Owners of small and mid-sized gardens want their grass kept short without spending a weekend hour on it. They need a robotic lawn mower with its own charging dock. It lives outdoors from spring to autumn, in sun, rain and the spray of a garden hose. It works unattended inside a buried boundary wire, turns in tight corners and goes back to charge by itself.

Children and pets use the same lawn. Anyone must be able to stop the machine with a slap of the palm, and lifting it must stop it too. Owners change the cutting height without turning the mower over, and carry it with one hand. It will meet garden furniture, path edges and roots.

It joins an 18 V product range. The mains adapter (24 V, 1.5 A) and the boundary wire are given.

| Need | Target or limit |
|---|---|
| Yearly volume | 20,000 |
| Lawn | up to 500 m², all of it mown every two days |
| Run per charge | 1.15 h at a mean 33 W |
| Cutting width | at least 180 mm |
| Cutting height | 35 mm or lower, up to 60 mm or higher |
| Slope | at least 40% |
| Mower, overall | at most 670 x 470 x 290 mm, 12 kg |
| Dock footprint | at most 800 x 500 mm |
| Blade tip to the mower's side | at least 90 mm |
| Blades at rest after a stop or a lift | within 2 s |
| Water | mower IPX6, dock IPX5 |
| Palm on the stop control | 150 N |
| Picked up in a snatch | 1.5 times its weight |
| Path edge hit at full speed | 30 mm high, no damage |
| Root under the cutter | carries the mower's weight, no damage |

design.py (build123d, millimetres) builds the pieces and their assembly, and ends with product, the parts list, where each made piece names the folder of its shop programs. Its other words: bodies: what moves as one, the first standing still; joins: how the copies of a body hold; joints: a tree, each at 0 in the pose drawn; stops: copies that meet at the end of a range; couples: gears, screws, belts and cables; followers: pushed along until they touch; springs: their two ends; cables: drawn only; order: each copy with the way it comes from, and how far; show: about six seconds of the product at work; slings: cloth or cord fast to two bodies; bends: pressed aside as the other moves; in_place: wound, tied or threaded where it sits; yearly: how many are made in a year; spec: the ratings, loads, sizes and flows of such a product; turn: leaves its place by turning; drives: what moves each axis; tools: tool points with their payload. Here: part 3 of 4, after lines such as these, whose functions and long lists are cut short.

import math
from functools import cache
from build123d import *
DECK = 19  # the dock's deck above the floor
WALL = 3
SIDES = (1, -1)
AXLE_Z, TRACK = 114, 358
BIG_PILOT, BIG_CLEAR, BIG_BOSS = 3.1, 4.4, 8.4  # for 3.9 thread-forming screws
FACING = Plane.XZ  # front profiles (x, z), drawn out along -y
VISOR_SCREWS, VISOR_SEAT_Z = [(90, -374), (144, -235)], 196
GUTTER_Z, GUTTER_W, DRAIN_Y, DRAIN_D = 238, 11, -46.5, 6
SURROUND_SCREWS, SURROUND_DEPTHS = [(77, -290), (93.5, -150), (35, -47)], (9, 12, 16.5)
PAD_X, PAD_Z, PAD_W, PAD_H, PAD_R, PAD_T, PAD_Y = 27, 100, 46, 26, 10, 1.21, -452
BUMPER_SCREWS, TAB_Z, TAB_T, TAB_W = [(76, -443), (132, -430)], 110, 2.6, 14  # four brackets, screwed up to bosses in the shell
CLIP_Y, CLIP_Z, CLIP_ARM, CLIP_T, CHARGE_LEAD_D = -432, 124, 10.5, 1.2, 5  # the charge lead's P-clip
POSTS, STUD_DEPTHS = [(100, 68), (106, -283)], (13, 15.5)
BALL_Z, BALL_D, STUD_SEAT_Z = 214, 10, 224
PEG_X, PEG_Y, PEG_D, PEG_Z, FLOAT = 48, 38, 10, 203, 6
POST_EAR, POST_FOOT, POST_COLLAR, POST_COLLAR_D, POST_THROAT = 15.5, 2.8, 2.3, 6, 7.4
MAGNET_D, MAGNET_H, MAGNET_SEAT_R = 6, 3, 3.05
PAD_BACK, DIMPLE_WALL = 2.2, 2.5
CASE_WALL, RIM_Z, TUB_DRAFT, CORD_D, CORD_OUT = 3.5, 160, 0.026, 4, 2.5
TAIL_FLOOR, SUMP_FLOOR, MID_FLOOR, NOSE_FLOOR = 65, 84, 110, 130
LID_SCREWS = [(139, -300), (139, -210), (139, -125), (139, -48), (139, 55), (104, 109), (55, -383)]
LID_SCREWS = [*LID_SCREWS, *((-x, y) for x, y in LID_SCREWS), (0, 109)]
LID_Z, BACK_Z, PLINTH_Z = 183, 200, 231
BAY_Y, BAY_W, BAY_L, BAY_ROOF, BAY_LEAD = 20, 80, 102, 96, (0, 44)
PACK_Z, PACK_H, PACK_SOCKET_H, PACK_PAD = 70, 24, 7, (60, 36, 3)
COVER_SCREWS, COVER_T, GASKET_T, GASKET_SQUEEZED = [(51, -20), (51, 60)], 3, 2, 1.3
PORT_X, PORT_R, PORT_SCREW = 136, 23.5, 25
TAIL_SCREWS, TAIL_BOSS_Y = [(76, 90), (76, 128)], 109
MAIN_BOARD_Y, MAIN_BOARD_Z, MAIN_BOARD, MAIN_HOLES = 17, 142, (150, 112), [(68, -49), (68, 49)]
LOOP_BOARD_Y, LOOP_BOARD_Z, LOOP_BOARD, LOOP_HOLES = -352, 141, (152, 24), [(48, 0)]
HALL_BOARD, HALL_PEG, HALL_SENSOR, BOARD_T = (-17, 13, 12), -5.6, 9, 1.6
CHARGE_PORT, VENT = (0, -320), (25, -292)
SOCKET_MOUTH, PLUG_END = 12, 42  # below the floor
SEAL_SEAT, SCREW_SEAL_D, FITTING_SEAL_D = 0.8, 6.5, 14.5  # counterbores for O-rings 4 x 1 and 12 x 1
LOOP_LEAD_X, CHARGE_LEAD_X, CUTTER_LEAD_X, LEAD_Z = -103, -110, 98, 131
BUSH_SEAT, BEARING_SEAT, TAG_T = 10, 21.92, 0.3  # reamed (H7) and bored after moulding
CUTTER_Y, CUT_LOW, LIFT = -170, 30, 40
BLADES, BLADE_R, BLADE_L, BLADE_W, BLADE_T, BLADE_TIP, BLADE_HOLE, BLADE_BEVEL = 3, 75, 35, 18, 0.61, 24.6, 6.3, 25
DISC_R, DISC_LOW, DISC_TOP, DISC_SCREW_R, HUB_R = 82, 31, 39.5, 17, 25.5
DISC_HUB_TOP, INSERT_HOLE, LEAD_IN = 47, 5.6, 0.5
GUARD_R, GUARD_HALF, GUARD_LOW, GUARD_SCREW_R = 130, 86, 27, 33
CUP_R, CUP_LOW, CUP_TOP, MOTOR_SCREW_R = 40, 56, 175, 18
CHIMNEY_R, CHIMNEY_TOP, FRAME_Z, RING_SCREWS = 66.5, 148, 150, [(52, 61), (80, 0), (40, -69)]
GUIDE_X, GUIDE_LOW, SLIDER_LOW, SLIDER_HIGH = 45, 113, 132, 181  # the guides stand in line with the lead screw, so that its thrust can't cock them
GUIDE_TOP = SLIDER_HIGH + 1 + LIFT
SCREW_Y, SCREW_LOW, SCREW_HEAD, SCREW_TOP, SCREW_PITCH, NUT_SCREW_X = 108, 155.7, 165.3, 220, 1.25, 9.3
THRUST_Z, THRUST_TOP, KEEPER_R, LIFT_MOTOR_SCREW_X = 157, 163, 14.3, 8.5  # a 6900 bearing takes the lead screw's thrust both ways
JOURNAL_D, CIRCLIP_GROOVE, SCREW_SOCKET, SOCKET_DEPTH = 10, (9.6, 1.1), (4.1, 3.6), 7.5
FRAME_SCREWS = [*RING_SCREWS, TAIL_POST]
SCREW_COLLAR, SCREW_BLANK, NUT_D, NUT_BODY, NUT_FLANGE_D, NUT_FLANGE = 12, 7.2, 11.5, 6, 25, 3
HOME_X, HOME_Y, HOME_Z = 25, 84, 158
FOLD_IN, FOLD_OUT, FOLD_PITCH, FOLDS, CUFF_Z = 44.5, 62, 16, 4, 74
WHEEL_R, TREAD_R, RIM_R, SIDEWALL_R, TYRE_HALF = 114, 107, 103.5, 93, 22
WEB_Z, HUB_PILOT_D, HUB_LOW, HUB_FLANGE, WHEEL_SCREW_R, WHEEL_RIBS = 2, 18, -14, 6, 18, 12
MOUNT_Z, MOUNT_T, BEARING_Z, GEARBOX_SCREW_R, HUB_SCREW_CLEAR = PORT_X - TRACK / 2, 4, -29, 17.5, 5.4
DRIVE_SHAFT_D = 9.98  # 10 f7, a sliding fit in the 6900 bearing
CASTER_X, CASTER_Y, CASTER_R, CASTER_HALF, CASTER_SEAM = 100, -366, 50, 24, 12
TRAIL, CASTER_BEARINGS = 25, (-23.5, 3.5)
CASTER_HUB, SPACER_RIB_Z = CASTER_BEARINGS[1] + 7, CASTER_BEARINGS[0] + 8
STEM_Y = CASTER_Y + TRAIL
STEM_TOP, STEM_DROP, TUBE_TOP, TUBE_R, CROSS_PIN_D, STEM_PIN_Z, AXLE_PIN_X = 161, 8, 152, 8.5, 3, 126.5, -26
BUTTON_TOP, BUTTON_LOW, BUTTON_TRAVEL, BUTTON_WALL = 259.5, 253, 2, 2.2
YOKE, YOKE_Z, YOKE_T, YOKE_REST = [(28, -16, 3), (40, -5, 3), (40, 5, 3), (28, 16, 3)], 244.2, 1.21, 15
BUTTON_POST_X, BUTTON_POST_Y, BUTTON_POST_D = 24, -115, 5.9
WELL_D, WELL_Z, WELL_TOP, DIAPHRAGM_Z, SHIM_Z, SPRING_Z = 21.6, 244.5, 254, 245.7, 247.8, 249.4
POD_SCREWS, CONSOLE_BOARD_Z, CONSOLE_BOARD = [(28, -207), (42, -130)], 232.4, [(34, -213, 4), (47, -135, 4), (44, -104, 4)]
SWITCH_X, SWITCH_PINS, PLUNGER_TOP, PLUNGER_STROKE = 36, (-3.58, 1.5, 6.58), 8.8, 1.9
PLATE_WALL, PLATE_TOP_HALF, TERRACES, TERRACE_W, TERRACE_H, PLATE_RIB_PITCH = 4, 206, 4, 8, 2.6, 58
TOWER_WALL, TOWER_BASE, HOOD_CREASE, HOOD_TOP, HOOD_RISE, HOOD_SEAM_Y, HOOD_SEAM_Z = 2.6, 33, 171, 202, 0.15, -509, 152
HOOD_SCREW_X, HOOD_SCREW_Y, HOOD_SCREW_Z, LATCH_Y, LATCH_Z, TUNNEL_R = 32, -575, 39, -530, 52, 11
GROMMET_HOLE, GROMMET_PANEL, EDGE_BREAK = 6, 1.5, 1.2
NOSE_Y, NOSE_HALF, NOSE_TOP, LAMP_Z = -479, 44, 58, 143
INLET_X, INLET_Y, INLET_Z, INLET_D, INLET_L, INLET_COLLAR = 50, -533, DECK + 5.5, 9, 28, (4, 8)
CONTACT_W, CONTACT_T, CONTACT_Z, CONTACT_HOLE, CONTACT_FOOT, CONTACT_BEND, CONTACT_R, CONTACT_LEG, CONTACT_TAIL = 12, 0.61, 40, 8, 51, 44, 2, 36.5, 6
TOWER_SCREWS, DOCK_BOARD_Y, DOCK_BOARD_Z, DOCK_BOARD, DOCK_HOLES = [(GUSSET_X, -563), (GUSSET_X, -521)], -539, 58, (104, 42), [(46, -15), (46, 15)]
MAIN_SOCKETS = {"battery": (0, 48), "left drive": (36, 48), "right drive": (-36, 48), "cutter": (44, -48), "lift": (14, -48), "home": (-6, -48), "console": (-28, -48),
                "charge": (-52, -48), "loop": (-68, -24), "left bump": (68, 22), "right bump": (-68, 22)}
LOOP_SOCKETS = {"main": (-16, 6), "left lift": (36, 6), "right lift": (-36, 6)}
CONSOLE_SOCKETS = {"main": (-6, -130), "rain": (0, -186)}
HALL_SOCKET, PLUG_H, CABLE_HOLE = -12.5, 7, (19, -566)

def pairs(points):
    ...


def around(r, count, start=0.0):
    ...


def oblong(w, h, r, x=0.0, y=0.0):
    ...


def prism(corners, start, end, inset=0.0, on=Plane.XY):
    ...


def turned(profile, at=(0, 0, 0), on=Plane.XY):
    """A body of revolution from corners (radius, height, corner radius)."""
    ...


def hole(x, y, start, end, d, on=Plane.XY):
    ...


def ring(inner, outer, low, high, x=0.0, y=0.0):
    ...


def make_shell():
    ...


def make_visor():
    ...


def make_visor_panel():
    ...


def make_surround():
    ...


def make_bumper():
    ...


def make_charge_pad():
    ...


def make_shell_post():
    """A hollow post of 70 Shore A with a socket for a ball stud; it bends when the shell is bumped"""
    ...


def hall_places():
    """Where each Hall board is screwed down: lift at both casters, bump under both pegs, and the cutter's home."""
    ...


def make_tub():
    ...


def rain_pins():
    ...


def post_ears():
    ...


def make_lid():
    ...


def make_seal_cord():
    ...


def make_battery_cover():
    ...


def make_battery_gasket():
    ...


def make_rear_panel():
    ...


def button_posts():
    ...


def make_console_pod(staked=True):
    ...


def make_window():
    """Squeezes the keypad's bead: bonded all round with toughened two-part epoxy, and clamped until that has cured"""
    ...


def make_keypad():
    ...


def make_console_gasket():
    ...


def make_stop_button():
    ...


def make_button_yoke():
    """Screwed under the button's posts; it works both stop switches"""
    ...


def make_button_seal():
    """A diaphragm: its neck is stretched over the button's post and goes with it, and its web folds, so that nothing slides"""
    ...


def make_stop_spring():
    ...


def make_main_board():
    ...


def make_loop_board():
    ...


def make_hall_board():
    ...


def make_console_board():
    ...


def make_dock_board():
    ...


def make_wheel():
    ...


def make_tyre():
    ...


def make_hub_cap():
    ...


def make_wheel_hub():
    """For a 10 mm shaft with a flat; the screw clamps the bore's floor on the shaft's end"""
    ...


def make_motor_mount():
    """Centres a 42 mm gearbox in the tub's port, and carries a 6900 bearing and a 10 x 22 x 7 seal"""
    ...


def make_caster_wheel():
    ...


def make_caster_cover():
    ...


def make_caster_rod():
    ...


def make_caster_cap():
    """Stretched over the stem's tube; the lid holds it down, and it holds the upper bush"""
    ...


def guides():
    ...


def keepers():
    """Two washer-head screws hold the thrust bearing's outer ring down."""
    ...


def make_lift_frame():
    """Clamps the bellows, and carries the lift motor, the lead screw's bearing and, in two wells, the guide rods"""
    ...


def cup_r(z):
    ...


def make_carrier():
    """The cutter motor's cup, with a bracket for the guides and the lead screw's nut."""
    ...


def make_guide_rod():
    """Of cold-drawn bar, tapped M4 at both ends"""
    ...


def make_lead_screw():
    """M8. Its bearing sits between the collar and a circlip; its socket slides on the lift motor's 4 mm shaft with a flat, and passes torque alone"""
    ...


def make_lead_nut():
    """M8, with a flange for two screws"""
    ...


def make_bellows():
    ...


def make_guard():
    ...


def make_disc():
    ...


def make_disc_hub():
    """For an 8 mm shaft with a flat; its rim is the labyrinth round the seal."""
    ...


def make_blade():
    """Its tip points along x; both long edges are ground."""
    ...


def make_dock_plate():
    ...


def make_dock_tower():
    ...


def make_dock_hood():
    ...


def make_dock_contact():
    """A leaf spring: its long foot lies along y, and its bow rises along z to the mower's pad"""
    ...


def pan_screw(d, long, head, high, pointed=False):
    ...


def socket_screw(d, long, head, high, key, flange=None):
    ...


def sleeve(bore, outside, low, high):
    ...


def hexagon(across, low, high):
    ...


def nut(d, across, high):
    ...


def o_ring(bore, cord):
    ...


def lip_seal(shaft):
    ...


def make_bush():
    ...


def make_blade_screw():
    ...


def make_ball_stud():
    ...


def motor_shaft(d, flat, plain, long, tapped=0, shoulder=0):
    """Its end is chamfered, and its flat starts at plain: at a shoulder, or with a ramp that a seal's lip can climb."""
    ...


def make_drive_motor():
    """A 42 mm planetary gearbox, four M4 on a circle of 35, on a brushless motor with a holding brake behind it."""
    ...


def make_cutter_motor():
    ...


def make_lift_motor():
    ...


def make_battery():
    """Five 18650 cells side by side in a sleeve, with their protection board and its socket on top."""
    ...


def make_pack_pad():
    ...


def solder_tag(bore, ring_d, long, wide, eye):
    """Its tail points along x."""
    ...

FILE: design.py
def make_inlet():
    """A sealed two-pole socket on a lead."""
    with BuildPart() as inlet:
        add([hole(0, 0, 0, INLET_L, INLET_D), hole(0, 0, *INLET_COLLAR, 2 * (INLET_Z - DECK))])
        add(hole(0, 0, INLET_L - 9, INLET_L + 1, 7) - [hole(x, 0, 0, INLET_L - 2, 1.2) for x in (-1.5, 1.5)], mode=Mode.SUBTRACT)
    return inlet.part


def keyed(d, low, high):
    return hole(0, 0, low, high, d) - prism(oblong(2, 1.4, 0, d / 2), low - 1, high + 1)


def make_charge_socket():
    """A sealed panel socket on an M12 x 1.5 body, with potted leads."""
    with BuildPart() as socket:
        add([hole(0, 0, -10, SOCKET_MOUTH, 12), hexagon(17, 0, 3)])
        add(keyed(8.1, 4, SOCKET_MOUTH + 1), mode=Mode.SUBTRACT)
    return socket.part


def make_charge_plug():
    """Moulded on its lead, with a locking ring; drawn in its socket's place."""
    with BuildPart() as plug:
        add([keyed(8, 4, SOCKET_MOUTH + 1), turned([(0, SOCKET_MOUTH), (6, SOCKET_MOUTH), (6, 5), (8, 5), (8, 17), (6.5, 17), (6.5, 30), (3.6, PLUG_END), (0, PLUG_END)])])
    return plug.part


def make_p_clip():
    """Its lower leg lies on z = 0, about the screw."""
    r = CHARGE_LEAD_D / 2 + CLIP_T
    with BuildPart() as clip:
        add([hole(-CLIP_ARM, r, -5, 5, 2 * r, FACING), prism([(-CLIP_ARM, -5, 0), (5, -5, 4), (5, 5, 4), (-CLIP_ARM, 5, 0)], 0, 2 * CLIP_T)])
        add([hole(-CLIP_ARM, r, -6, 6, CHARGE_LEAD_D, FACING), hole(0, 0, -1, 4, BIG_CLEAR)], mode=Mode.SUBTRACT)
    return clip.part


def make_grommet():
    neck, rim = GROMMET_HOLE / 2, GROMMET_HOLE / 2 + 1.75
    with BuildPart() as grommet:
        add(turned([(2, 1.5), (rim, 1.5, 1), (rim, 0), (neck, 0), (neck, -GROMMET_PANEL), (rim, -GROMMET_PANEL), (rim, -GROMMET_PANEL - 1.5, 1), (2, -GROMMET_PANEL - 1.5)]))
    return grommet.part


def make_circlip():
    """DIN 471, 10 x 1."""
    inner = CIRCLIP_GROOVE[0] / 2
    with BuildPart() as clip:
        with BuildSketch():
            with Locations((0, 0.36)):
                Circle(inner + 1.44)
            with Locations((0, -inner - 0.6)):
                Rectangle(8.4, 5.4)
            Circle(inner + 3.3, mode=Mode.INTERSECT)
            Circle(inner, mode=Mode.SUBTRACT)
            Rectangle(2.4, 20, align=(Align.CENTER, Align.MAX), mode=Mode.SUBTRACT)
            with Locations((-2.7, -6), (2.7, -6)):
                Circle(0.75, mode=Mode.SUBTRACT)
        extrude(amount=1)
    return clip.part


def make_vent():
    with BuildPart() as vent:
        add([hole(0, 0, -8, 1, 12), hexagon(17, 0, 3), turned([(0, 3), (7.6, 3), (7.6, 6, 1.5), (0, 6.5)])])
        add(hole(0, 0, -9, 2, 6), mode=Mode.SUBTRACT)
    return vent.part


def make_band():
    inside = cup_r(CUFF_Z) + 1.2
    with BuildPart() as band:
        add([ring(inside, inside + 1.3, 0, 4.8), prism(oblong(4.6, 7, 1, inside + 2.8), -0.6, 5.4)])
    return band.part


def make_switch():
    """A microswitch 12.8 x 6.5 x 5.8 on three pins, about its plunger."""
    with BuildPart() as switch:
        add([prism(oblong(12.8, 5.8, 0.4, 1.5), 0, 6.5), *(prism(oblong(0.5, 1.2, 0, x), -3.5, 1) for x in SWITCH_PINS)])
        add(hole(0, 0, 2.6, 7, 1.7), mode=Mode.SUBTRACT)
    return switch.part


def make_plunger():
    with BuildPart() as plunger:
        add(turned([(0, 5), (0.8, 5), (0.8, PLUNGER_TOP, 0.3), (0, PLUNGER_TOP)]))
    return plunger.part


def make_lamp():
    with BuildPart() as lamp:
        add(turned([(0, 0), (2.9, 0), (2.9, 1), (2.5, 1), (2.5, 8.6, 2.4), (0, 8.6)]))
        add([prism(oblong(0.5, 0.5, 0, x), -4, 0.5) for x in (-1.25, 1.25)])
    return lamp.part


def make_solid_pin(d, low, high):
    with BuildPart() as part:
        add(hole(0, 0, low, high, d))
    return part.part


MOWER = Pos(0, 0, DECK)
CUTTER = MOWER * Pos(0, CUTTER_Y, 0)
UP, DOWN, LEFT, RIGHT, BACKWARD, FORWARD = (0, 0, 1), (0, 0, -1), (1, 0, 0), (-1, 0, 0), (0, 1, 0), (0, -1, 0)


def at(x, y, z, way=UP):
    """A place whose own z points along way."""
    return Location(Plane((x, y, z), (0, 0, 1) if way[0] else (1, 0, 0), way))


AXLES = [MOWER * at(side * TRACK / 2, 0, AXLE_Z, (side, 0, 0)) for side in SIDES]
STEMS = [MOWER * Pos(side * CASTER_X, STEM_Y, 0) for side in SIDES]
ROLLERS = [stem * at(0, -TRAIL, CASTER_R, LEFT) for stem in STEMS]
PIVOTS = [CUTTER * Rot(0, 0, 360 * k / BLADES - 90) * Pos(BLADE_R, 0, CUT_LOW) for k in range(BLADES)]
HALLS = [*(MOWER * place for places in hall_places()[:2] for place in places), CUTTER * hall_places()[2]]
MAIN_PLACE, LOOP_PLACE = MOWER * Pos(0, MAIN_BOARD_Y, MAIN_BOARD_Z), MOWER * Pos(0, LOOP_BOARD_Y, LOOP_BOARD_Z)
CONSOLE_PLACE, DOCK_PLACE = MOWER * Pos(0, 0, CONSOLE_BOARD_Z), Pos(0, DOCK_BOARD_Y, DOCK_BOARD_Z)
SWITCHES = [CONSOLE_PLACE * Pos(side * SWITCH_X, BUTTON_POST_Y, BOARD_T) for side in SIDES]
CONTACT_SCREW_Z, CONTACT_BACK, PAD_BACK_Y, NUT_H, SEAL_SINK = CONTACT_Z + CONTACT_HOLE, NOSE_Y - 2.8, PAD_Y + PAD_T + PAD_BACK, 2.4, SEAL_SEAT - 0.5
MOTOR_Z, HUB_END, DISC_UNDER, CLIP_AXIS = CUP_LOW + WALL, WEB_Z + WALL, DISC_TOP - WALL, CLIP_Z - CLIP_T - CHARGE_LEAD_D / 2

if __name__ == "__main__":
    big_screw, small_screw, long_screw = pan_screw(3.9, 13, 7.4, 3.24, True), pan_screw(2.9, 9.5, 5.5, 2.41, True), pan_screw(2.9, 16, 5.5, 2.41, True)
    flange_screw, post_screw, cap_screw = socket_screw(3, 8, 6, 2.4, 2, 10), socket_screw(3, 12, 6, 2.4, 2, 10), socket_screw(4, 10, 7, 4, 3)
    m3x6, m3x10, m3_nut, m3_tag = pan_screw(3, 6, 5.6, 2.4), pan_screw(3, 10, 5.6, 2.4), nut(3, 5.5, NUT_H), solder_tag(3.2, 5.5, 12, 3, 1.4)
    m4x8, m4x12, m4_washer = pan_screw(4, 8, 8, 3.1), pan_screw(4, 12, 8, 3.1), sleeve(4.3, 12, 0, 1)
    m4x10, screw_seal = pan_screw(4, 10, 8, 3.1), o_ring(4, 1)
    m5x8, m5x12, m5_washer = pan_screw(5, 8, 9.5, 3.7), pan_screw(5, 12, 9.5, 3.7), sleeve(5.3, 15, 0, 1)
    bush, shim, magnet, locknut = make_bush(), sleeve(8, 12, 0, 1), make_solid_pin(MAGNET_D, 0, MAGNET_H), nut(12, 18, 6)
    spring_pin, stud = sleeve(1.8, CROSS_PIN_D, -6, 6), make_solid_pin(3, 0, 10)
    wheel, tyre, hub_cap, wheel_hub, mount = make_wheel(), make_tyre(), make_hub_cap(), make_wheel_hub(), make_motor_mount()
    drive_motor, drive_shaft = make_drive_motor(), motor_shaft(DRIVE_SHAFT_D, 9, HUB_LOW - MOUNT_Z, WEB_Z - MOUNT_Z, 5)
    caster_wheel, caster_cover, caster_rod, caster_cap = make_caster_wheel(), make_caster_cover(), make_caster_rod(), make_caster_cap()
    post, ball_stud, pad, contact, blade = make_shell_post(), make_ball_stud(), make_charge_pad(), make_dock_contact(), make_blade()
    hall_board, guide_rod, stop_spring, blade_screw = make_hall_board(), make_guide_rod(), make_stop_spring(), make_blade_screw()
    button_seal, outer_6900, inner_6900 = make_button_seal(), sleeve(14.4, 22, 0, 6), sleeve(10, 13.8, 0, 6)

    assembly = Compound(children=[
        Location() * make_dock_plate(),  # Dock plate-1
        Location() * make_dock_tower(),  # Dock tower-1
        Location() * make_dock_hood(),  # Dock hood-1
        DOCK_PLACE * make_dock_board(),  # Dock board-1
        *[at(x, NOSE_Y, CONTACT_Z, BACKWARD) * Rot(0, 0, 180) * contact for x in (PAD_X, -PAD_X)],  # Dock contact
        *[at(x, NOSE_Y + CONTACT_T, CONTACT_SCREW_Z, BACKWARD) * m3x10 for x in (PAD_X, -PAD_X)],  # Contact screw
        *[at(x, CONTACT_BACK - out, CONTACT_SCREW_Z, FORWARD) * Rot(0, 0, 30) * m3_nut for out in (0, NUT_H + TAG_T) for x in (PAD_X, -PAD_X)],  # Contact nut
        *[at(x, CONTACT_BACK - NUT_H, CONTACT_SCREW_Z, FORWARD) * Rot(0, 0, 180 * (x > 0)) * m3_tag for x in (PAD_X, -PAD_X)],  # Contact tag
        at(INLET_X, INLET_Y, INLET_Z, LEFT) * make_inlet(),  # Supply socket-1
        at(-INLET_X, INLET_Y, INLET_Z, RIGHT) * make_inlet(),  # Boundary socket-1
        *[at(x, y, TOWER_BASE) * make_grommet() for x, y in pairs([CABLE_HOLE])],  # Dock grommet
        at(0, -505.2, LAMP_Z, BACKWARD) * make_lamp(),  # Dock lamp-1
        *[DOCK_PLACE * at(x, y, BOARD_T) * small_screw for x, y in pairs(DOCK_HOLES)],  # Dock board screw
        *[at(x, HOOD_SCREW_Y, HOOD_SCREW_Z, FORWARD) * small_screw for x in (HOOD_SCREW_X, -HOOD_SCREW_X)],  # Hood screw
        *[at(x, y, DECK - PLATE_WALL, DOWN) * big_screw for x, y in pairs(TOWER_SCREWS)],  # Tower screw

        MOWER * make_tub(),  # Tub-1
        MOWER * make_seal_cord(),  # Lid seal-1
        MOWER * make_lid(),  # Lid-1
        *[MOWER * at(x, y, RIM_Z + CASE_WALL) * big_screw for x, y in LID_SCREWS],  # Lid screw
        MOWER * at(0, BAY_Y, PACK_Z) * make_battery(),  # Battery-1
        MOWER * at(0, BAY_Y - 8, PACK_Z + PACK_H) * make_pack_pad(),  # Battery pad-1
        MOWER * at(0, BAY_Y, TAIL_FLOOR - GASKET_SQUEEZED) * make_battery_gasket(),  # Battery gasket-1
        MOWER * make_battery_cover(),  # Battery cover-1
        *[MOWER * at(x, y, TAIL_FLOOR - GASKET_SQUEEZED - COVER_T, DOWN) * big_screw for x, y in pairs(COVER_SCREWS)],  # Cover screw
        MOWER * make_rear_panel(),  # Rear panel-1
        *[MOWER * at(x, TAIL_BOSS_Y + 2.6, z, BACKWARD) * big_screw for x, z in pairs(TAIL_SCREWS)],  # Panel screw
        MOWER * at(*CHARGE_PORT, NOSE_FLOOR, DOWN) * make_charge_socket(),  # Charge socket-1
        MOWER * at(*CHARGE_PORT, NOSE_FLOOR, DOWN) * make_charge_plug(),  # Charge plug-1
        MOWER * at(*VENT, NOSE_FLOOR, DOWN) * make_vent(),  # Vent-1
        *[MOWER * at(x, y, NOSE_FLOOR + SEAL_SINK) * o_ring(12, 1) for x, y in (CHARGE_PORT, VENT)],  # Fitting seal
        *[MOWER * at(x, y, NOSE_FLOOR + CASE_WALL) * locknut for x, y in (CHARGE_PORT, VENT)],  # Locknut
        MAIN_PLACE * make_main_board(),  # Main board-1
        *[MAIN_PLACE * at(x, y, BOARD_T) * small_screw for x, y in pairs(MAIN_HOLES)],  # Main board screw
        LOOP_PLACE * make_loop_board(),  # Loop board-1
        *[LOOP_PLACE * at(x, y, BOARD_T) * small_screw for x, y in pairs(LOOP_HOLES)],  # Loop board screw
        *[place * hall_board for place in HALLS],  # Hall board
        *[place * at(0, 0, BOARD_T) * small_screw for place in HALLS],  # Hall board screw
        *[MOWER * at(x, y, PLINTH_Z) * m4x8 for x, y in rain_pins()],  # Rain pin
        *[MOWER * at(x, y, PLINTH_Z - SEAL_SINK) * screw_seal for x, y in rain_pins()],  # Rain pin seal
        *[MOWER * at(x, y, PLINTH_Z - CASE_WALL, DOWN) * Rot(0, 0, -90) * solder_tag(4.3, 7, 14, 3.5, 1.6) for x, y in rain_pins()],  # Rain tag
        *[MOWER * at(x, y, PLINTH_Z - CASE_WALL - TAG_T, DOWN) * nut(4, 7, 3.2) for x, y in rain_pins()],  # Rain nut
        *[MOWER * at(x, y, LID_Z) * post for x, y in pairs(POSTS)],  # Shell post
        *[MOWER * at(x, y, LID_Z + POST_COLLAR) * post_screw for x, y in post_ears()],  # Post screw

        MOWER * make_console_pod(),  # Console pod-1
        MOWER * make_window(),  # Window-1
        MOWER * make_keypad(),  # Keypad-1
        MOWER * at(0, 0, PLINTH_Z) * make_console_gasket(),  # Console gasket-1
        CONSOLE_PLACE * make_console_board(),  # Console board-1
        *[MOWER * at(x, y, PLINTH_Z - CASE_WALL, DOWN) * long_screw for x, y in pairs(POD_SCREWS)],  # Pod screw
        *[place * make_switch() for place in SWITCHES],  # Stop switch
        *[place * make_plunger() for place in SWITCHES],  # Switch plunger
        MOWER * make_stop_button(),  # Stop button-1
        *[MOWER * at(x, y, SPRING_Z) * stop_spring for x, y in button_posts()],  # Stop spring
        *[MOWER * at(x, y, SHIM_Z) * sleeve(6.4, 18, 0, SPRING_Z - SHIM_Z) for x, y in button_posts()],  # Spring shim
        *[MOWER * at(x, y, DIAPHRAGM_Z) * button_seal for x, y in button_posts()],  # Button seal
        MOWER * at(0, BUTTON_POST_Y, YOKE_Z - YOKE_T) * make_button_yoke(),  # Button yoke-1
        *[MOWER * at(x, y, YOKE_Z - YOKE_T, DOWN) * small_screw for x, y in button_posts()],  # Button screw

        *[axle * mount for axle in AXLES],  # Motor mount
        *[axle * at(0, 0, MOUNT_Z + 0.5) * o_ring(49, 2) for axle in AXLES],  # Port seal
        *[axle * at(x, y, MOUNT_Z + MOUNT_T) * big_screw for axle in AXLES for x, y in around(PORT_SCREW * math.sqrt(2), 4, 45)],  # Port screw
        *[axle * at(0, 0, MOUNT_Z) * drive_motor for axle in AXLES],  # Drive motor
        *[axle * at(0, 0, MOUNT_Z) * drive_shaft for axle in AXLES],  # Drive shaft

        *[axle * at(x, y, MOUNT_Z + SEAL_SINK) * screw_seal for axle in AXLES for x, y in around(GEARBOX_SCREW_R, 4)],  # Gearbox screw seal
        *[axle * at(x, y, MOUNT_Z + MOUNT_T) * cap_screw for axle in AXLES for x, y in around(GEARBOX_SCREW_R, 4)],  # Gearbox screw
        *[axle * at(0, 0, BEARING_Z) * outer_6900 for axle in AXLES],  # Axle bearing outer ring
        *[axle * at(0, 0, BEARING_Z) * inner_6900 for axle in AXLES],  # Axle bearing inner ring
        *[axle * at(0, 0, BEARING_Z + 6) * lip_seal(10) for axle in AXLES],  # Axle seal
        *[axle * wheel_hub for axle in AXLES],  # Wheel hub
        *[axle * at(0, 0, HUB_END) * m5_washer for axle in AXLES],  # Hub washer
        *[axle * at(0, 0, HUB_END + 1) * m5x12 for axle in AXLES],  # Hub screw
        *[axle * wheel for axle in AXLES],  # Wheel
        *[axle * tyre for axle in AXLES],  # Tyre
        *[axle * at(x, y, HUB_END) * m5x8 for axle in AXLES for x, y in around(WHEEL_SCREW_R, 3)],  # Wheel screw
        *[axle * hub_cap for axle in AXLES],  # Hub cap

        *[stem * place * bush for stem in STEMS for place in (at(0, 0, TUBE_TOP), at(0, 0, NOSE_FLOOR, DOWN))],  # Caster bush
        *[stem * at(0, 0, TUBE_TOP) * caster_cap for stem in STEMS],  # Caster cap
        *[stem * caster_rod for stem in STEMS],  # Caster rod
        *[stem * at(0, 0, STEM_PIN_Z, LEFT) * spring_pin for stem in STEMS],  # Stem pin
        *[stem * at(0, 0, NOSE_FLOOR - 2) * shim for stem in STEMS],  # Stem shim
        *[stem * at(0, 0, STEM_TOP) * m4_washer for stem in STEMS],  # Stem washer
        *[stem * at(0, 0, STEM_TOP + 1) * sleeve(4, 12, 0, 3) for stem in STEMS],  # Lift magnet
        *[stem * at(0, 0, STEM_TOP + 4) * m4x12 for stem in STEMS],  # Stem screw
        *[stem * at(AXLE_PIN_X, -TRAIL, CASTER_R, BACKWARD) * spring_pin for stem in STEMS],  # Caster pin
        *[roller * at(0, 0, CASTER_BEARINGS[0] - 1) * shim for roller in ROLLERS],  # Caster shim
        *[roller * at(0, 0, z) * sleeve(13.1, 22, 0, 7) for roller in ROLLERS for z in CASTER_BEARINGS],  # Caster bearing outer ring
        *[roller * at(0, 0, z) * sleeve(8, 12.5, 0, 7) for roller in ROLLERS for z in CASTER_BEARINGS],  # Caster bearing inner ring
        *[roller * at(0, 0, CASTER_BEARINGS[0] + 7) * sleeve(8.2, 12, 0, 20) for roller in ROLLERS],  # Caster spacer
        *[roller * at(0, 0, CASTER_HUB) * m4_washer for roller in ROLLERS],  # Caster washer
        *[roller * at(0, 0, CASTER_HUB + 1) * m4x8 for roller in ROLLERS],  # Caster screw
        *[roller * caster_wheel for roller in ROLLERS],  # Caster wheel
        *[roller * caster_cover for roller in ROLLERS],  # Caster cover

        CUTTER * make_lift_frame(),  # Lift frame-1
        *[CUTTER * at(x, y, FRAME_Z + WALL) * big_screw for x, y in pairs(FRAME_SCREWS)],  # Frame screw
        *[CUTTER * at(x, y, GUIDE_LOW) * guide_rod for x, y in guides()],  # Guide rod
        *[CUTTER * at(x, y, GUIDE_LOW - WALL, DOWN) * m4x12 for x, y in guides()],  # Rod screw
        *[CUTTER * at(x, y, GUIDE_TOP) * m4_washer for x, y in guides()],  # Stop washer
        *[CUTTER * at(x, y, GUIDE_TOP + 1) * m4x8 for x, y in guides()],  # Stop screw
        CUTTER * at(0, SCREW_Y, FRAME_Z) * make_lift_motor(),  # Lift motor-1
        CUTTER * at(0, SCREW_Y, FRAME_Z) * motor_shaft(4, 3.5, 5, 12),  # Lift shaft-1
        *[CUTTER * at(x, SCREW_Y, FRAME_Z + WALL) * m3x6 for x in (LIFT_MOTOR_SCREW_X, -LIFT_MOTOR_SCREW_X)],  # Lift motor screw
        CUTTER * at(0, SCREW_Y, SCREW_LOW) * make_lead_screw(),  # Lead screw-1
        CUTTER * at(0, SCREW_Y, THRUST_Z) * outer_6900,  # Thrust bearing outer ring-1
        CUTTER * at(0, SCREW_Y, THRUST_Z) * inner_6900,  # Thrust bearing inner ring-1
        CUTTER * at(0, SCREW_Y, THRUST_TOP) * make_circlip(),  # Thrust circlip-1
        *[CUTTER * at(x, y, THRUST_TOP) * flange_screw for x, y in keepers()],  # Keeper screw
        CUTTER * make_bellows(),  # Bellows-1
        CUTTER * at(0, 0, CUFF_Z + 1.2) * make_band(),  # Bellows band-1
        CUTTER * make_carrier(),  # Carrier-1
        *[CUTTER * place * bush for x, y in guides() for place in (at(x, y, SLIDER_HIGH), at(x, y, SLIDER_LOW, DOWN))],  # Guide bush
        CUTTER * at(0, SCREW_Y, CUP_TOP) * make_lead_nut(),  # Lead nut-1
        *[CUTTER * at(x, SCREW_Y, CUP_TOP + NUT_FLANGE) * small_screw for x in (NUT_SCREW_X, -NUT_SCREW_X)],  # Nut screw
        CUTTER * at(HOME_X, HOME_Y, HOME_Z + 6) * magnet,  # Home magnet-1
        CUTTER * at(0, 0, MOTOR_Z, DOWN) * make_cutter_motor(),  # Cutter motor-1
        CUTTER * at(0, 0, MOTOR_Z) * Rot(180, 0, 0) * motor_shaft(8, 7, MOTOR_Z - DISC_HUB_TOP - 1, MOTOR_Z - DISC_UNDER - 0.3, 4, 10),  # Cutter shaft-1
        *[CUTTER * at(x, y, MOTOR_Z - SEAL_SINK) * screw_seal for x, y in around(MOTOR_SCREW_R, 4)],  # Cutter screw seal
        *[CUTTER * at(x, y, CUP_LOW, DOWN) * m4x10 for x, y in around(MOTOR_SCREW_R, 4)],  # Cutter motor screw
        CUTTER * at(0, 0, CUP_LOW + 1, DOWN) * lip_seal(10),  # Cutter seal-1
        CUTTER * make_guard(),  # Guard-1
        *[CUTTER * at(x, y, CUP_LOW - 2.8, DOWN) * big_screw for x, y in around(GUARD_SCREW_R, 4, 45)],  # Guard screw
        CUTTER * at(0, 0, DISC_HUB_TOP) * shim,  # Disc shim-1
        CUTTER * make_disc_hub(),  # Disc hub-1
        CUTTER * at(0, 0, DISC_UNDER, DOWN) * m4_washer,  # Disc washer-1
        CUTTER * at(0, 0, DISC_UNDER - 1, DOWN) * m4x12,  # Disc hub screw-1
        CUTTER * make_disc(),  # Disc-1
        *[CUTTER * at(x, y, DISC_UNDER, DOWN) * m4x10 for x, y in around(DISC_SCREW_R, 3, 90)],  # Disc screw
        *[pivot * at(0, 0, DISC_LOW - CUT_LOW, DOWN) * sleeve(4, INSERT_HOLE, -8, 0) for pivot in PIVOTS],  # Blade insert
        *[pivot * blade for pivot in PIVOTS],  # Blade
        *[pivot * at(0, 0, 0, DOWN) * blade_screw for pivot in PIVOTS],  # Blade screw

        MOWER * make_shell(),  # Shell-1
        MOWER * make_visor(),  # Visor-1
        MOWER * make_visor_panel(),  # Visor panel-1
        *[MOWER * at(x, y, VISOR_SEAT_Z - DIMPLE_WALL, DOWN) * small_screw for x, y in pairs(VISOR_SCREWS)],  # Visor screw
        MOWER * make_surround(),  # Surround-1
        *[MOWER * at(x, y, GUTTER_Z - WALL * 0.8, DOWN) * small_screw for x, y in pairs(SURROUND_SCREWS)],  # Surround screw
        MOWER * make_bumper(),  # Bumper-1
        *[MOWER * at(x, y, TAB_Z - TAB_T, DOWN) * post_screw for x, y in pairs(BUMPER_SCREWS)],  # Bumper screw
        MOWER * at(CLIP_ARM, CLIP_Y, CLIP_Z, DOWN) * make_p_clip(),  # Lead clip-1
        MOWER * at(CLIP_ARM, CLIP_Y, CLIP_Z - 2 * CLIP_T, DOWN) * big_screw,  # Clip screw-1
        *[MOWER * at(x, PAD_Y, PAD_Z, BACKWARD) * pad for x in (PAD_X, -PAD_X)],  # Charge pad
        *[MOWER * at(x, PAD_Y, PAD_Z, BACKWARD) * stud for x in (PAD_X, -PAD_X)],  # Pad stud
        *[MOWER * at(x, PAD_BACK_Y + out, PAD_Z, BACKWARD) * m3_nut for out in (0, NUT_H + TAG_T) for x in (PAD_X, -PAD_X)],  # Pad nut
        *[MOWER * at(x, PAD_BACK_Y + NUT_H, PAD_Z, BACKWARD) * Rot(0, 0, 180 * (x > 0)) * m3_tag for x in (PAD_X, -PAD_X)],  # Pad tag
        *[MOWER * at(x, y, STUD_SEAT_Z, DOWN) * ball_stud for x, y in pairs(POSTS)],  # Ball stud
        *[MOWER * at(x, y, PEG_Z) * magnet for x, y in pairs([(PEG_X, PEG_Y)])],  # Bump magnet
    ])


def each(name, count, group=0):
    """The names of count copies; group picks the next count of them."""
    return [f"{name}-{group * count + k + 1}" for k in range(count)]


def world(place, x=0.0, y=0.0, z=0.0):
    return [round(v, 2) for v in (place * Pos(x, y, z)).position]


def made(material, finish, *names, **more):
    return {name: {"folder": name.lower().replace(" ", "_"), "material": material, "finish": finish, **more} for name in names}


def bought(sold_as, *names, **more):
    return {name: {"bought": sold_as, **more} for name in names}


def thread(male, d, pitch, start, end, x=0.0, y=0.0):
    return {"male": male, "d": d, "pitch": pitch, "from": [round(x, 2), round(y, 2), start], "to": [round(x, 2), round(y, 2), end]}


def put(copies, way=UP, travel=120, **more):
    return {"put": [copies] if isinstance(copies, str) else copies, "from": list(way), "travel": travel, **more}


def group(name, first, *steps):
    return {"group": name, "steps": [{"put": [first]}, *steps]}


def joint(name, kind, on, at, axis, moves=None, **more):
    return {"name": name, "type": kind, "on": on, "moves": moves or name, "at": at, "axis": list(axis), **more}


def drive_unit_steps(k, hand):
    out, inward = (SIDES[k], 0, 0), (-SIDES[k], 0, 0)
    return [group(f"{hand} drive", f"Motor mount-{k + 1}",
                  # the bare mount lies on an anvil, and the bearing is pressed by its outer ring down to the shoulder
                  put([f"Axle bearing outer ring-{k + 1}", f"Axle bearing inner ring-{k + 1}"], out, 40), put(each("Gearbox screw seal", 4, k), inward, 20),
                  # the shaft slides through it, with medium-strength anaerobic retaining compound on the journal and none on the seal's track
                  put([f"Drive motor-{k + 1}", f"Drive shaft-{k + 1}"], inward, 70), put(each("Gearbox screw", 4, k), out, 60),
                  put(f"Axle seal-{k + 1}", out, 40), put(f"Port seal-{k + 1}", inward)),
            put(f"@{hand} drive", out), put(each("Port screw", 4, k), out, 60)]


def caster_steps(k, hand):
    n = k + 1
    rings = [[f"Caster bearing outer ring-{2 * k + i}", f"Caster bearing inner ring-{2 * k + i}"] for i in (1, 2)]
    return [put(f"Caster bush-{2 * k + 1}"), put(f"Caster bush-{2 * k + 2}", DOWN),
            group(f"{hand} caster", f"Caster rod-{n}", put(f"Stem pin-{n}", LEFT, 20), put(f"Caster pin-{n}", FORWARD, 50), put(f"Stem shim-{n}", UP, 50), put(f"Caster shim-{n}", LEFT, 50),
                  group(f"{hand} roller", f"Caster wheel-{n}", put(rings[0], RIGHT, 20), put(f"Caster spacer-{n}", LEFT, 40), put(rings[1], LEFT, 20)), put(f"@{hand} roller", LEFT, 50),
                  put(f"Caster washer-{n}", LEFT, 20), put(f"Caster screw-{n}", LEFT, 20), put(f"Caster cover-{n}", LEFT, 20)),
            put(f"@{hand} caster", DOWN, 150), *(put(f"{name}-{n}") for name in ("Stem washer", "Lift magnet", "Stem screw", "Caster cap"))]


def wheel_steps(k, hand):
    out, n = (SIDES[k], 0, 0), k + 1
    return [*(put(f"{name}-{n}", out, 50) for name in ("Wheel hub", "Hub washer", "Hub screw")),
            group(f"{hand} wheel", f"Wheel-{n}", {"put": [f"Tyre-{n}"], "in_place": "poured"}),  # injected over the wheel in a second mould
            put(f"@{hand} wheel", out, 60),
            put(each("Wheel screw", 3, k), out, 50), put(f"Hub cap-{n}", out, 30)]


def lead(d, colour, *points):
    """A cable through points (body, place); it leaves each one toward its neighbours."""
    through = []
    for k, (body, place) in enumerate(points):
        before, here, after = (Vector(points[i][1]) for i in (max(k - 1, 0), k, min(k + 1, len(points) - 1)))
        way = sum(((b - a).normalized() for a, b in ((before, here), (here, after)) if a != b), Vector()).normalized()
        through.append([body, place, [round(v, 2) for v in way]])
    return {"d": d, "finish": f"{colour} plastic", "through": through}


def hall_wires(*points):
    """Supply, signal and ground side by side."""
    return [lead(1.1, colour, *((body, [round(v, 2) for v in Vector(place) + Vector(1.25 * k, 0, 0)]) for body, place in points)) for k, colour in zip((-1, 0, 1), ("red", "yellow", "black"))]


def via(body, *points):
    return [(body, world(MOWER, *point)) for point in points]


def on_dock(*points):
    return [("dock", list(point)) for point in points]


def plug(place, socket, body="chassis", z=BOARD_T + PLUG_H):
    return body, world(place, *socket, z)


def main_plug(name):
    return plug(MAIN_PLACE, MAIN_SOCKETS[name])


def hall_plug(k):
    return plug(HALLS[k], (HALL_SOCKET, 0), z=BOARD_T + 4)


def driven(back, seconds, **more):
    turns = {f"{hand} {part}": round(-math.degrees(back / r), 1) for _, hand in HANDS for part, r in (("wheel", WHEEL_R), ("roller", CASTER_R))}
    return {"move": {"travel.slide": back, "travel.turn": DIP * (back >= RAMP[1]), **turns, **more}, "seconds": seconds, "steady": True}


ORANGE, GREY, BLACK = "#ff7f27 plastic", "#48494b plastic", "#2a2b2d plastic"
HANDS = list(enumerate(("left", "right")))
AWAY = 620  # backed off the dock
RAMP, DIP = (110, 166), round(math.degrees(math.asin(DECK / CASTER_Y)), 2)  # where the drive wheels roll down the terraces, and how far the tail then dips
DRIVE_UNIT = "brushless planetary gear motor 42 mm, 18 V 15 W, 100:1, 29 rpm, 3 N m, with Hall sensors and spring-applied brake 24 x 26, 0.03 N m on the motor's shaft, 1 W released"
CUTTER_UNIT = "brushless motor 50 x 70, 18 V 50 W, 2500 rpm, with Hall sensors; shaft 10, stepped to 8 with a flat"
LIFT_UNIT = "spur gear motor 25 mm, 18 V 2 W, 150 rpm, with encoder"
CASTER_BEARING, THRUST_BEARING = "sealed ball bearing 608-2RS, 8 x 22 x 7", "sealed ball bearing 6900-2RS, 10 x 22 x 6"
SWITCH_UNIT = "sealed snap-action switch, 2 A 30 V, board pins; its pin plunger trips at 0.8 mm and bottoms at 2.1 mm"
CHARGE_UNIT = "sealed two-pole connector, keyed, IP68, 30 V 5 A: panel socket M12 x 1.5 and cable plug with locking ring"
LOCKED = " with locking patch"

product = {
    "name": "Robotic lawn mower with charging dock",
    "yearly": 20000,
    "pieces": {
        **made("ASA", ORANGE, "Shell"),
        **made("ASA", GREY, "Surround", "Hub cap", "Dock hood", "Dock tower"),
        **made("ASA", BLACK, "Console pod", set=True),
        **made("ASA", "#f4512c plastic", "Stop button"),
        **made("ASA", "#141416 plastic", "Visor"),
        **made("PC", "#141416 plastic", "Visor panel", "Window"),
        **made("PP", BLACK, "Bumper", "Caster wheel", "Caster cover"),
        **made("PP", GREY, "Wheel"),
        **made("PP-GF30", BLACK, "Tub", "Lid", "Battery cover", "Rear panel", "Guard", "Dock plate"),
        **made("PA6-GF30", BLACK, "Motor mount", "Lift frame", "Carrier", "Disc"),
        **made("TPE", "black rubber", "Tyre"),
        **made("rubber EPDM", "black rubber", "Shell post", "Caster cap", "Bellows"),
        **made("silicone", "black rubber", "Keypad", "Button seal"),
        **made("foam", "black rubber", "Battery gasket", "Console gasket"),  # closed-cell EPDM sponge
        **made("brass C260", "nickel", "Charge pad"),
        **made("phosphor bronze", "nickel", "Dock contact", flexible=True),
        **made("stainless steel 420", "stainless steel", "Blade"),
        **made("stainless steel 304", "stainless steel", "Stop spring", "Guide rod", "Button yoke"),
        **made("stainless steel 304", "stainless steel", "Lead screw", threads=[thread(True, 8, SCREW_PITCH, SCREW_HEAD - SCREW_LOW + 3, SCREW_TOP - SCREW_LOW)]),
        **made("brass C360", "brass", "Lead nut", threads=[thread(False, 8, SCREW_PITCH, -NUT_BODY, NUT_FLANGE)]),
        **made("steel C45", "zinc steel", "Caster rod"),
        **made("sintered steel", "zinc steel", "Wheel hub"),
        **made("aluminium A380", "aluminium", "Disc hub"),
        **made("FR4", "green", "Main board", "Loop board", "Hall board", "Console board", "Dock board"),
        **bought(DRIVE_UNIT, "Drive motor", material="steel", finish="steel", grams=780, threads=[thread(False, 4, 0.7, 0, -8, x, y) for x, y in around(GEARBOX_SCREW_R, 4)]),
        **bought(DRIVE_UNIT, "Drive shaft", material="steel", finish="steel", grams=40, threads=[thread(False, 5, 0.8, WEB_Z - MOUNT_Z, WEB_Z - MOUNT_Z - 14)]),
        **bought(CUTTER_UNIT, "Cutter motor", material="steel", finish="blackened steel", grams=630, threads=[thread(False, 4, 0.7, 0, -8, x, y) for x, y in around(MOTOR_SCREW_R, 4)]),
        **bought(CUTTER_UNIT, "Cutter shaft", material="steel", finish="steel", grams=20, threads=[thread(False, 4, 0.7, MOTOR_Z - DISC_UNDER - 0.3, MOTOR_Z - DISC_UNDER - 14)]),
        **bought(LIFT_UNIT, "Lift motor", material="steel", finish="steel", grams=100, threads=[thread(False, 3, 0.5, 0, -6, x) for x in (LIFT_MOTOR_SCREW_X, -LIFT_MOTOR_SCREW_X)]),
        **bought(LIFT_UNIT, "Lift shaft", material="steel", finish="steel", grams=3),
        **bought("lithium-ion pack 5S1P 18650, 18 V 2.5 Ah, with protection board and thermistor", "Battery", material="pvc", finish="blue plastic", grams=300),
        **bought("self-adhesive foam pad 60 x 36 x 3", "Battery pad", material="foam", finish="black rubber", grams=0.8),
        **bought("sealed two-pole cable socket, 30 V 3 A, IP67", "Supply socket", "Boundary socket", material="pa66", finish="black plastic", grams=3),
        **bought("solder tag M3, straight", "Contact tag", "Pad tag", material="brass, tinned", finish="tinned", grams=0.105),
        **bought("solder tag M4, straight", "Rain tag", material="brass, tinned", finish="tinned", grams=0.147),
        **bought(SWITCH_UNIT, "Stop switch", material="pbt", finish="black plastic", grams=0.5),
        **bought(SWITCH_UNIT, "Switch plunger", material="pbt", finish="red plastic", grams=0.01),
        **bought("LED 5", "Dock lamp", finish="green plastic"),
        **bought("BEARING 6900", "Axle bearing outer ring", "Axle bearing inner ring"),
        **bought(THRUST_BEARING, "Thrust bearing outer ring", material="steel", finish="steel", grams=6.5),
        **bought(THRUST_BEARING, "Thrust bearing inner ring", material="steel", finish="steel", grams=3),
        **bought("shaft circlip DIN 471 10 x 1, groove 9.6 x 1.1", "Thrust circlip", material="spring steel", finish="blackened spring steel", grams=0.427, flexible=True),
        **bought(CASTER_BEARING, "Caster bearing outer ring", material="steel", finish="steel", grams=8.5),
        **bought(CASTER_BEARING, "Caster bearing inner ring", material="steel", finish="steel", grams=3.5),
        **bought("ORING 4x1", "Gearbox screw seal", "Cutter screw seal", "Rain pin seal"),
        **bought("ORING 12x1", "Fitting seal"),
        **bought("flanged plain bush 8 x 10 x 10, flange 15, plastic", "Caster bush", "Guide bush", material="filled pa6 with solid lubricant", finish="dark grey plastic", grams=0.55),
        **bought("rotary shaft seal 10 x 22 x 7, type A, nbr", "Axle seal", "Cutter seal", material="rubber", finish="black rubber", grams=4.6),
        **bought("silicone sealing cord 4 mm, joined to a ring", "Lid seal", material="silicone", finish="white rubber", grams=20),
        **bought("ORING 49x2", "Port seal"),
        **bought(CHARGE_UNIT, "Charge socket", material="pa66", finish="black plastic", grams=5, threads=[thread(True, 12, 1.5, 0, -10)]),
        **bought(CHARGE_UNIT, "Charge plug", material="pa66", finish="black plastic", grams=7),
        **bought("nylon P-clip 5 mm, 10 wide, M4, black", "Lead clip", material="pa6", finish="black plastic", grams=0.6, flexible=True),
        **bought("rubber grommet for a 6 mm hole, 6 x 4, 1.5 mm panel", "Dock grommet", material="rubber", finish="black rubber", grams=0.3, flexible=True),
        **bought("membrane vent M12 x 1.5, nylon, IP68", "Vent", material="pa6", finish="black plastic", grams=2, threads=[thread(True, 12, 1.5, 0, -8)]),
        **bought("locknut M12 x 1.5, nylon", "Locknut", material="pa6", finish="light grey plastic", grams=1, threads=[thread(False, 12, 1.5, 0, 6)]),
        **bought("boot clamp band 83 x 4.8, nylon", "Bellows band", material="pa66", finish="black plastic", grams=2.5, flexible=True),
        **bought("MAGNET 6x3", "Home magnet", "Bump magnet"),
        **bought("ring magnet 12 x 4 x 3, magnetised along, neodymium", "Lift magnet", material="neodymium magnet", finish="nickel", grams=2.26),
        **bought("ball stud 10 mm, self-tapping 5 x 11", "Ball stud", material="steel", finish="zinc steel", grams=7, threads=[thread(True, 5, -1.6, 0, -11)]),
        **bought("mower blade shoulder screw M4, shoulder 6 x 1" + LOCKED, "Blade screw", material="stainless steel", finish="stainless steel", grams=2, threads=[thread(True, 4, 0.7, -1, -8.4)]),
        **bought("washer-head thread-forming screw 3 x 12, flange 10", "Post screw", "Bumper screw", material="stainless steel", finish="stainless steel", grams=1.4, threads=[thread(True, 3, -1.3, 0, -12)]),
        **bought("washer-head thread-forming screw 3 x 8, flange 10", "Keeper screw", material="stainless steel", finish="stainless steel", grams=1.2, threads=[thread(True, 3, -1.3, 0, -8)]),
        **bought("TAPPING 3.9x13", "Tower screw", "Lid screw", "Cover screw", "Panel screw", "Port screw", "Frame screw", "Guard screw", "Clip screw"),
        **bought("TAPPING 2.9x9.5", "Dock board screw", "Hood screw", "Main board screw", "Loop board screw", "Hall board screw", "Nut screw", "Visor screw", "Surround screw", "Button screw"),
        **bought("TAPPING 2.9x16", "Pod screw"),
        **bought("ISO7045 M3x6" + LOCKED, "Lift motor screw"),
        **bought("ISO7045 M3x10", "Contact screw", finish="stainless steel"),
        **bought("ISO7045 M4x8" + LOCKED, "Caster screw", "Stop screw"),
        **bought("ISO7045 M4x10" + LOCKED, "Cutter motor screw", "Disc screw"),
        **bought("ISO7045 M4x12" + LOCKED, "Stem screw", "Rod screw", "Disc hub screw"),
        **bought("ISO7045 M5x8" + LOCKED, "Wheel screw"),
        **bought("ISO7045 M5x12" + LOCKED, "Hub screw"),
        **bought("ISO4762 M4x10" + LOCKED, "Gearbox screw"),
        **bought("ISO4032 M3", "Contact nut", "Pad nut", finish="stainless steel"),
        **bought("ISO4032 M4", "Rain nut", finish="stainless steel"),
        **bought("STUD M3x10", "Pad stud", finish="stainless steel"),
        **bought("brass heat-set insert M4 x 8, knurl 6.3, for a hole of 5.6", "Blade insert", material="brass", finish="brass", grams=1.1, threads=[thread(False, 4, 0.7, 0, -8)]),
        **bought("ISO7045 M4x8", "Rain pin", finish="stainless steel"),
        **bought("large or penny washer ISO7093 M4, 12 x 1, zinc steel", "Stem washer", "Caster washer", "Stop washer", "Disc washer", material="mild steel", finish="zinc steel", grams=0.77),
        **bought("large or penny washer ISO7093 M5, 15 x 1, zinc steel", "Hub washer", material="mild steel", finish="zinc steel", grams=1.21),
        **bought("spacer tube 8.2 x 12 x 20, zinc steel", "Caster spacer", material="steel", finish="zinc steel", grams=9.5),
        **bought("shim ring 8 x 12 x 1, stainless", "Stem shim", "Caster shim", "Disc shim", material="stainless steel", finish="stainless steel", grams=0.5),
        **bought("large washer ISO7093 M6, 18 x 1.6, stainless", "Spring shim", material="stainless steel", finish="stainless steel", grams=2.8),
        **bought("slotted spring pin ISO 8752 3 x 12, stainless", "Stem pin", "Caster pin", material="stainless spring steel 301", finish="stainless steel", grams=0.39, flexible=True)},
    "bodies": {
        "dock": ["Dock plate-1"],
        "chassis": [*(f"{name}-1" for name in ("Tub", "Lid seal", "Lid", "Battery", "Battery pad", "Battery gasket", "Battery cover", "Rear panel", "Charge socket", "Charge plug", "Vent", "Main board", "Loop board", "Console pod",
                                               "Window", "Keypad", "Console gasket", "Console board", "Lift frame", "Lift motor", "Thrust bearing outer ring")),
                    *(copy for name in ("Locknut", "Fitting seal", "Loop board screw", "Rain pin", "Rain pin seal", "Rain tag", "Rain nut", "Stop switch", "Stop spring", "Spring shim",
                                        "Button seal", "Motor mount", "Port seal", "Drive motor", "Axle bearing outer ring",
                                        "Axle seal", "Caster cap", "Guide rod", "Rod screw", "Stop washer", "Stop screw", "Lift motor screw", "Keeper screw") for copy in each(name, 2)),
                    *(copy for name in ("Cover screw", "Panel screw", "Main board screw", "Shell post", "Pod screw", "Caster bush") for copy in each(name, 4)),
                    *each("Hall board", 5), *each("Hall board screw", 5), *each("Post screw", 8), *each("Port screw", 8), *each("Gearbox screw", 8), *each("Gearbox screw seal", 8),
                    *each("Lid screw", len(LID_SCREWS)), *each("Frame screw", 2 * len(FRAME_SCREWS))],
        **{f"{hand} wheel": [*(f"{name}-{k + 1}" for name in ("Drive shaft", "Axle bearing inner ring", "Wheel hub", "Hub washer", "Hub screw", "Wheel", "Tyre", "Hub cap")), *each("Wheel screw", 3, k)]
           for k, hand in HANDS},
        **{f"{hand} caster": [*(f"{name}-{k + 1}" for name in ("Caster rod", "Stem pin", "Stem shim", "Stem washer", "Lift magnet", "Stem screw", "Caster pin", "Caster shim", "Caster spacer", "Caster washer", "Caster screw")),
                              *each("Caster bearing inner ring", 2, k)] for k, hand in HANDS},
        **{f"{hand} roller": [f"Caster wheel-{k + 1}", f"Caster cover-{k + 1}", *each("Caster bearing outer ring", 2, k)] for k, hand in HANDS},
        "carrier": ["Carrier-1", "Lead nut-1", "Home magnet-1", "Cutter motor-1", "Cutter seal-1", "Guard-1", "Bellows-1", "Bellows band-1",
                    *each("Guide bush", 4), *each("Nut screw", 2), *each("Cutter motor screw", 4), *each("Cutter screw seal", 4), *each("Guard screw", 4)],
        "lead screw": ["Lift shaft-1", "Lead screw-1", "Thrust bearing inner ring-1", "Thrust circlip-1"],
        "disc": ["Cutter shaft-1", "Disc shim-1", "Disc hub-1", "Disc washer-1", "Disc hub screw-1", "Disc-1", *each("Disc screw", 3), *each("Blade insert", BLADES), *each("Blade screw", BLADES)],
        **{f"blade {k}": [f"Blade-{k}"] for k in range(1, BLADES + 1)},
        "shell": ["Shell-1", "Visor-1", "Visor panel-1", "Surround-1", "Bumper-1", "Lead clip-1", "Clip screw-1", *each("Visor screw", 4), *each("Surround screw", 6), *each("Bumper screw", 4),
                  *each("Charge pad", 2), *each("Pad stud", 2), *each("Pad nut", 4), *each("Pad tag", 2), *each("Ball stud", 4), *each("Bump magnet", 2)],
        "stop button": ["Stop button-1", "Button yoke-1", *each("Button screw", 2)],
        **{f"{hand} plunger": [f"Switch plunger-{k + 1}"] for k, hand in HANDS}},
    "joins": [
        ["Dock lamp-1", "Dock tower-1", "glue"], ["Window-1", "Console pod-1", "glue"], ["Visor panel-1", "Shell-1", "glue"], ["Battery pad-1", "Battery-1", "glue"],
        ["Home magnet-1", "Carrier-1", "glue"], ["Cutter seal-1", "Carrier-1", "press"], ["Bellows band-1", "Bellows-1", "clamp"], ["Bellows-1", "Carrier-1", "press"],
        ["Thrust bearing inner ring-1", "Lead screw-1", "press"],
        *([f"{piece}-{n}", host.format(n), how] for n in (1, 2) for piece, host, how in (
            ("Stop switch", "Console board-1", "solder"), ("Axle bearing outer ring", "Motor mount-{}", "press"), ("Axle seal", "Motor mount-{}", "press"),
            ("Axle bearing inner ring", "Drive shaft-{}", "glue"), ("Tyre", "Wheel-{}", "overmould"), ("Hub cap", "Wheel-{}", "snap"), ("Caster cap", "Tub-1", "press"),
            ("Stem pin", "Caster rod-{}", "press"), ("Caster pin", "Caster rod-{}", "press"), ("Caster cover", "Caster wheel-{}", "snap"), ("Pad stud", "Charge pad-{}", "press"),
            ("Bump magnet", "Shell-1", "glue"), ("Spring shim", "Console pod-1", "stake"))),
        *([ring, f"Caster wheel-{k + 1}", "press"] for k in (0, 1) for ring in each("Caster bearing outer ring", 2, k)),
        *([copy, "Tub-1", "press"] for copy in each("Caster bush", 4)),
        *([copy, "Carrier-1", "press"] for copy in each("Guide bush", 4)),
        *([copy, "Disc-1", "press"] for copy in each("Blade insert", BLADES))],  # the knurled inserts are melted in

    "joints": [
        joint("travel", "turn-slide", "dock", world(MOWER, y=CASTER_Y), BACKWARD, "chassis", about=list(LEFT), range={"slide": [0, AWAY], "turn": [DIP, 0]}, loose=True),
        *(joint(f"{hand} wheel", "hinge", "chassis", world(AXLES[k]), LEFT) for k, hand in HANDS),
        joint("lift", "slide", "chassis", world(CUTTER, 0, SCREW_Y, CUP_TOP), UP, "carrier", range=[0, LIFT]),
        joint("lead screw", "hinge", "chassis", world(CUTTER, 0, SCREW_Y, SCREW_LOW), UP),
        joint("disc", "hinge", "carrier", world(CUTTER, z=DISC_TOP), UP),
        *(joint(f"blade {k}", "hinge", "disc", world(pivot), UP) for k, pivot in enumerate(PIVOTS, 1)),
        *(joint(f"{hand} caster", "turn-slide", "chassis", world(STEMS[k], z=NOSE_FLOOR), DOWN, range=[0, STEM_DROP], after={"travel.slide": AWAY}) for k, hand in HANDS),
        *(joint(f"{hand} roller", "hinge", f"{hand} caster", world(ROLLERS[k]), LEFT) for k, hand in HANDS),
        # on its rubber posts the shell floats as far sideways, and can yaw a little
        joint("shell float", "slide", "chassis", world(MOWER, 0, PEG_Y, BALL_Z), BACKWARD, "shell", range=[-FLOAT, FLOAT], after={"travel.slide": AWAY}),
        joint("stop button", "slide", "chassis", world(MOWER, 0, BUTTON_POST_Y, BUTTON_TOP), DOWN, range=[0, BUTTON_TRAVEL]),
        *(joint(f"{hand} plunger", "slide", "chassis", world(SWITCHES[k], z=7), DOWN, range=[0, PLUNGER_STROKE]) for k, hand in HANDS)],
    "stops": [
        {"joint": "lift", "at": 0, "between": ["Guide bush-2", "Lift frame-1"]}, {"joint": "lift", "at": LIFT, "between": ["Guide bush-1", "Stop washer-1"]},
        *({"joint": "shell float", "at": side * FLOAT, "between": ["Shell-1", "Lid-1"]} for side in SIDES),
        {"joint": "stop button", "at": 0, "between": ["Button yoke-1", "Console pod-1"]}, {"joint": "stop button", "at": BUTTON_TRAVEL, "between": ["Stop button-1", "Console pod-1"]}],
    "couples": [{"follows": "lead screw", "drive": "lift", "ratio": -360 / SCREW_PITCH, "between": ["Lead screw-1", "Lead nut-1"]}],
    "followers": [{"joint": f"{hand} plunger", "between": [f"Switch plunger-{k + 1}", "Button yoke-1"], "toward": -1} for k, hand in HANDS]
    + [{"joint": f"{hand} caster.slide", "between": [f"Caster wheel-{k + 1}", "Dock plate-1"], "toward": 1} for k, hand in HANDS],
    "springs": [{"copy": f"Stop spring-{k}", "from": ["chassis", world(MOWER, x, y, SPRING_Z)], "to": ["stop button", world(MOWER, x, y, BUTTON_TOP - BUTTON_WALL)]}
                for k, (x, y) in enumerate(button_posts(), 1)]
    + [{"copy": f"Shell post-{k}", "from": ["chassis", world(MOWER, x, y, LID_Z)], "to": ["shell", world(MOWER, x, y, BALL_Z)]} for k, (x, y) in enumerate(pairs(POSTS), 1)],
    "slings": [["Bellows-1", "chassis", "carrier"]],  # a rubber bellows that folds between the two, and stops nothing
    "bends": [[f"Dock contact-{k}", f"Charge pad-{k}"] for k in (1, 2)],
    "drives": [
        *({"joint": f"{hand} wheel", "by": [f"Drive motor-{k + 1}", f"Drive shaft-{k + 1}"], "rated": 3, "peak": 6, "speed": 176} for k, hand in HANDS),
        {"joint": "disc", "by": ["Cutter motor-1", "Cutter shaft-1"], "rated": 0.19, "peak": 0.4, "speed": 15000},
        {"joint": "lift", "by": ["Lift motor-1", "Lift shaft-1"], "rated": 60, "peak": 120, "speed": 3}],
    "tools": [{"on": "Disc-1", "at": world(CUTTER, z=CUT_LOW), "payload_kg": 0}],
    # Rails: 24 V 1.5 A from the adapter, through a 3 A fuse to the dock board's charger (21 V, limited to 1.35 A), and on through the contacts, the pads, the sealed plug
    # and a diode to the charge switch, which the controller opens when the pack is full, below 0 C or above 45 C; 18 V 7.5 A from the pack, through a 10 A fuse;
    # from it 5 V 1 A and 3.3 V 0.5 A for the logic, behind a power switch that the middle key or the dock turns on and the controller holds;
    # and the motor rail, behind the cut-off. Either stop switch clears a latch, which opens the cut-off and lays the brake resistor across the rail;
    # the controller reads the switches too, and sets the latch again only after the start key.
    # Main board: a three-phase driver, a current limit and Hall inputs for each drive motor (2 A peak) and for the cutter motor (4 A peak), each on one eight-core lead;
    # a switch for each drive's holding brake, on two more cores of that drive's lead, fed from the motor rail so that the cut-off sets the brakes too;
    # a bridge (0.24 A peak) and encoder inputs for the lift motor; inputs for the bump and home Hall boards; one lead each to the console board and the loop board.
    # Console board: display, keys, stop switches and rain pins. Loop board: two coils, and the Hall boards that sense lifting. Dock board: boundary wire and lamp.
    # The adapter and the boundary wire plug into the two sockets in the tower's foot. The pack's lead is long enough to unplug it outside its bay,
    # and the three leads from the lid to plug them in while it stands 120 above the tub. The shell's lead is plugged in from below, between the casters.
    "cables": [
        lead(4, "red", *via("chassis", (*BAY_LEAD, PACK_Z + PACK_H + PACK_SOCKET_H), (*BAY_LEAD, 114), (-6, 54, 133), (-12, 66, 120), (-8, 76, 104), (0, 86, 122), (0, 88, 152), (0, 76, 166)), main_plug("battery")),
        *(lead(4, "black", *via("chassis", (side * 46, 15.5, AXLE_Z), (side * 39, 16, AXLE_Z), (side * 27, 34, AXLE_Z), (side * 30, 70, 118), (side * 36, 89, 148), (side * 36, 77, 166)), main_plug(f"{hand} drive"))
          for side, (_, hand) in zip(SIDES, HANDS)),
        lead(5, "black", *via("carrier", (0, CUTTER_Y, MOTOR_Z + 70), (3, CUTTER_Y - 2, 158), (22, CUTTER_Y - 12, 182), (44, CUTTER_Y - 24, 182)),
             *via("chassis", (72, -200, 172), (98, -182, 160), (CUTTER_LEAD_X, -135, LEAD_Z), (CUTTER_LEAD_X, -102, LEAD_Z), (94, -68, 152), (78, -44, 164), (56, -36, 166)), main_plug("cutter")),
        lead(4, "grey", *via("chassis", (12, CUTTER_Y + SCREW_Y, 96), (22, -57, 100), (26, -45, 120), (28, -43, 147), (23, -37, 160)), main_plug("lift")),
        *hall_wires(hall_plug(4), *via("chassis", (HOME_X, -54, 163), (17, -42, 165), (2, -33, 165)), main_plug("home")),
        lead(4, "grey", plug(CONSOLE_PLACE, CONSOLE_SOCKETS["main"], z=-4), *via("chassis", (-20, -136, 223), (-52, -142, 222), (-74, -136, 200), (-80, -106, 172), (-64, -54, 167), (-38, -38, 165)), main_plug("console")),
        lead(4, "grey", plug(LOOP_PLACE, LOOP_SOCKETS["main"]), *via("chassis", (-34, -336, 164), (-66, -296, 152), (-92, -256, 139), *((LOOP_LEAD_X, y, LEAD_Z) for y in (-220, -190, -150, -110)), (-94, -36, 152), (-78, -12, 164)),
             main_plug("loop")),
        *(wire for side, (k, hand) in zip(SIDES, HANDS) for wire in (
            *hall_wires(hall_plug(k), *via("chassis", (side * 93, -306, 171), (side * 68, -318, 169), (side * 42, -340, 161)), plug(LOOP_PLACE, LOOP_SOCKETS[f"{hand} lift"])),
            *hall_wires(hall_plug(2 + k), *via("chassis", (side * 50, 72, 173), (side * 80, 72, 164), (side * 108, 44, 164), (side * 112, -2, 164), (side * 97, -20, 166),
                                                 (side * 80, -2, 168), (side * 71, 28, 164)), main_plug(f"{hand} bump")))),
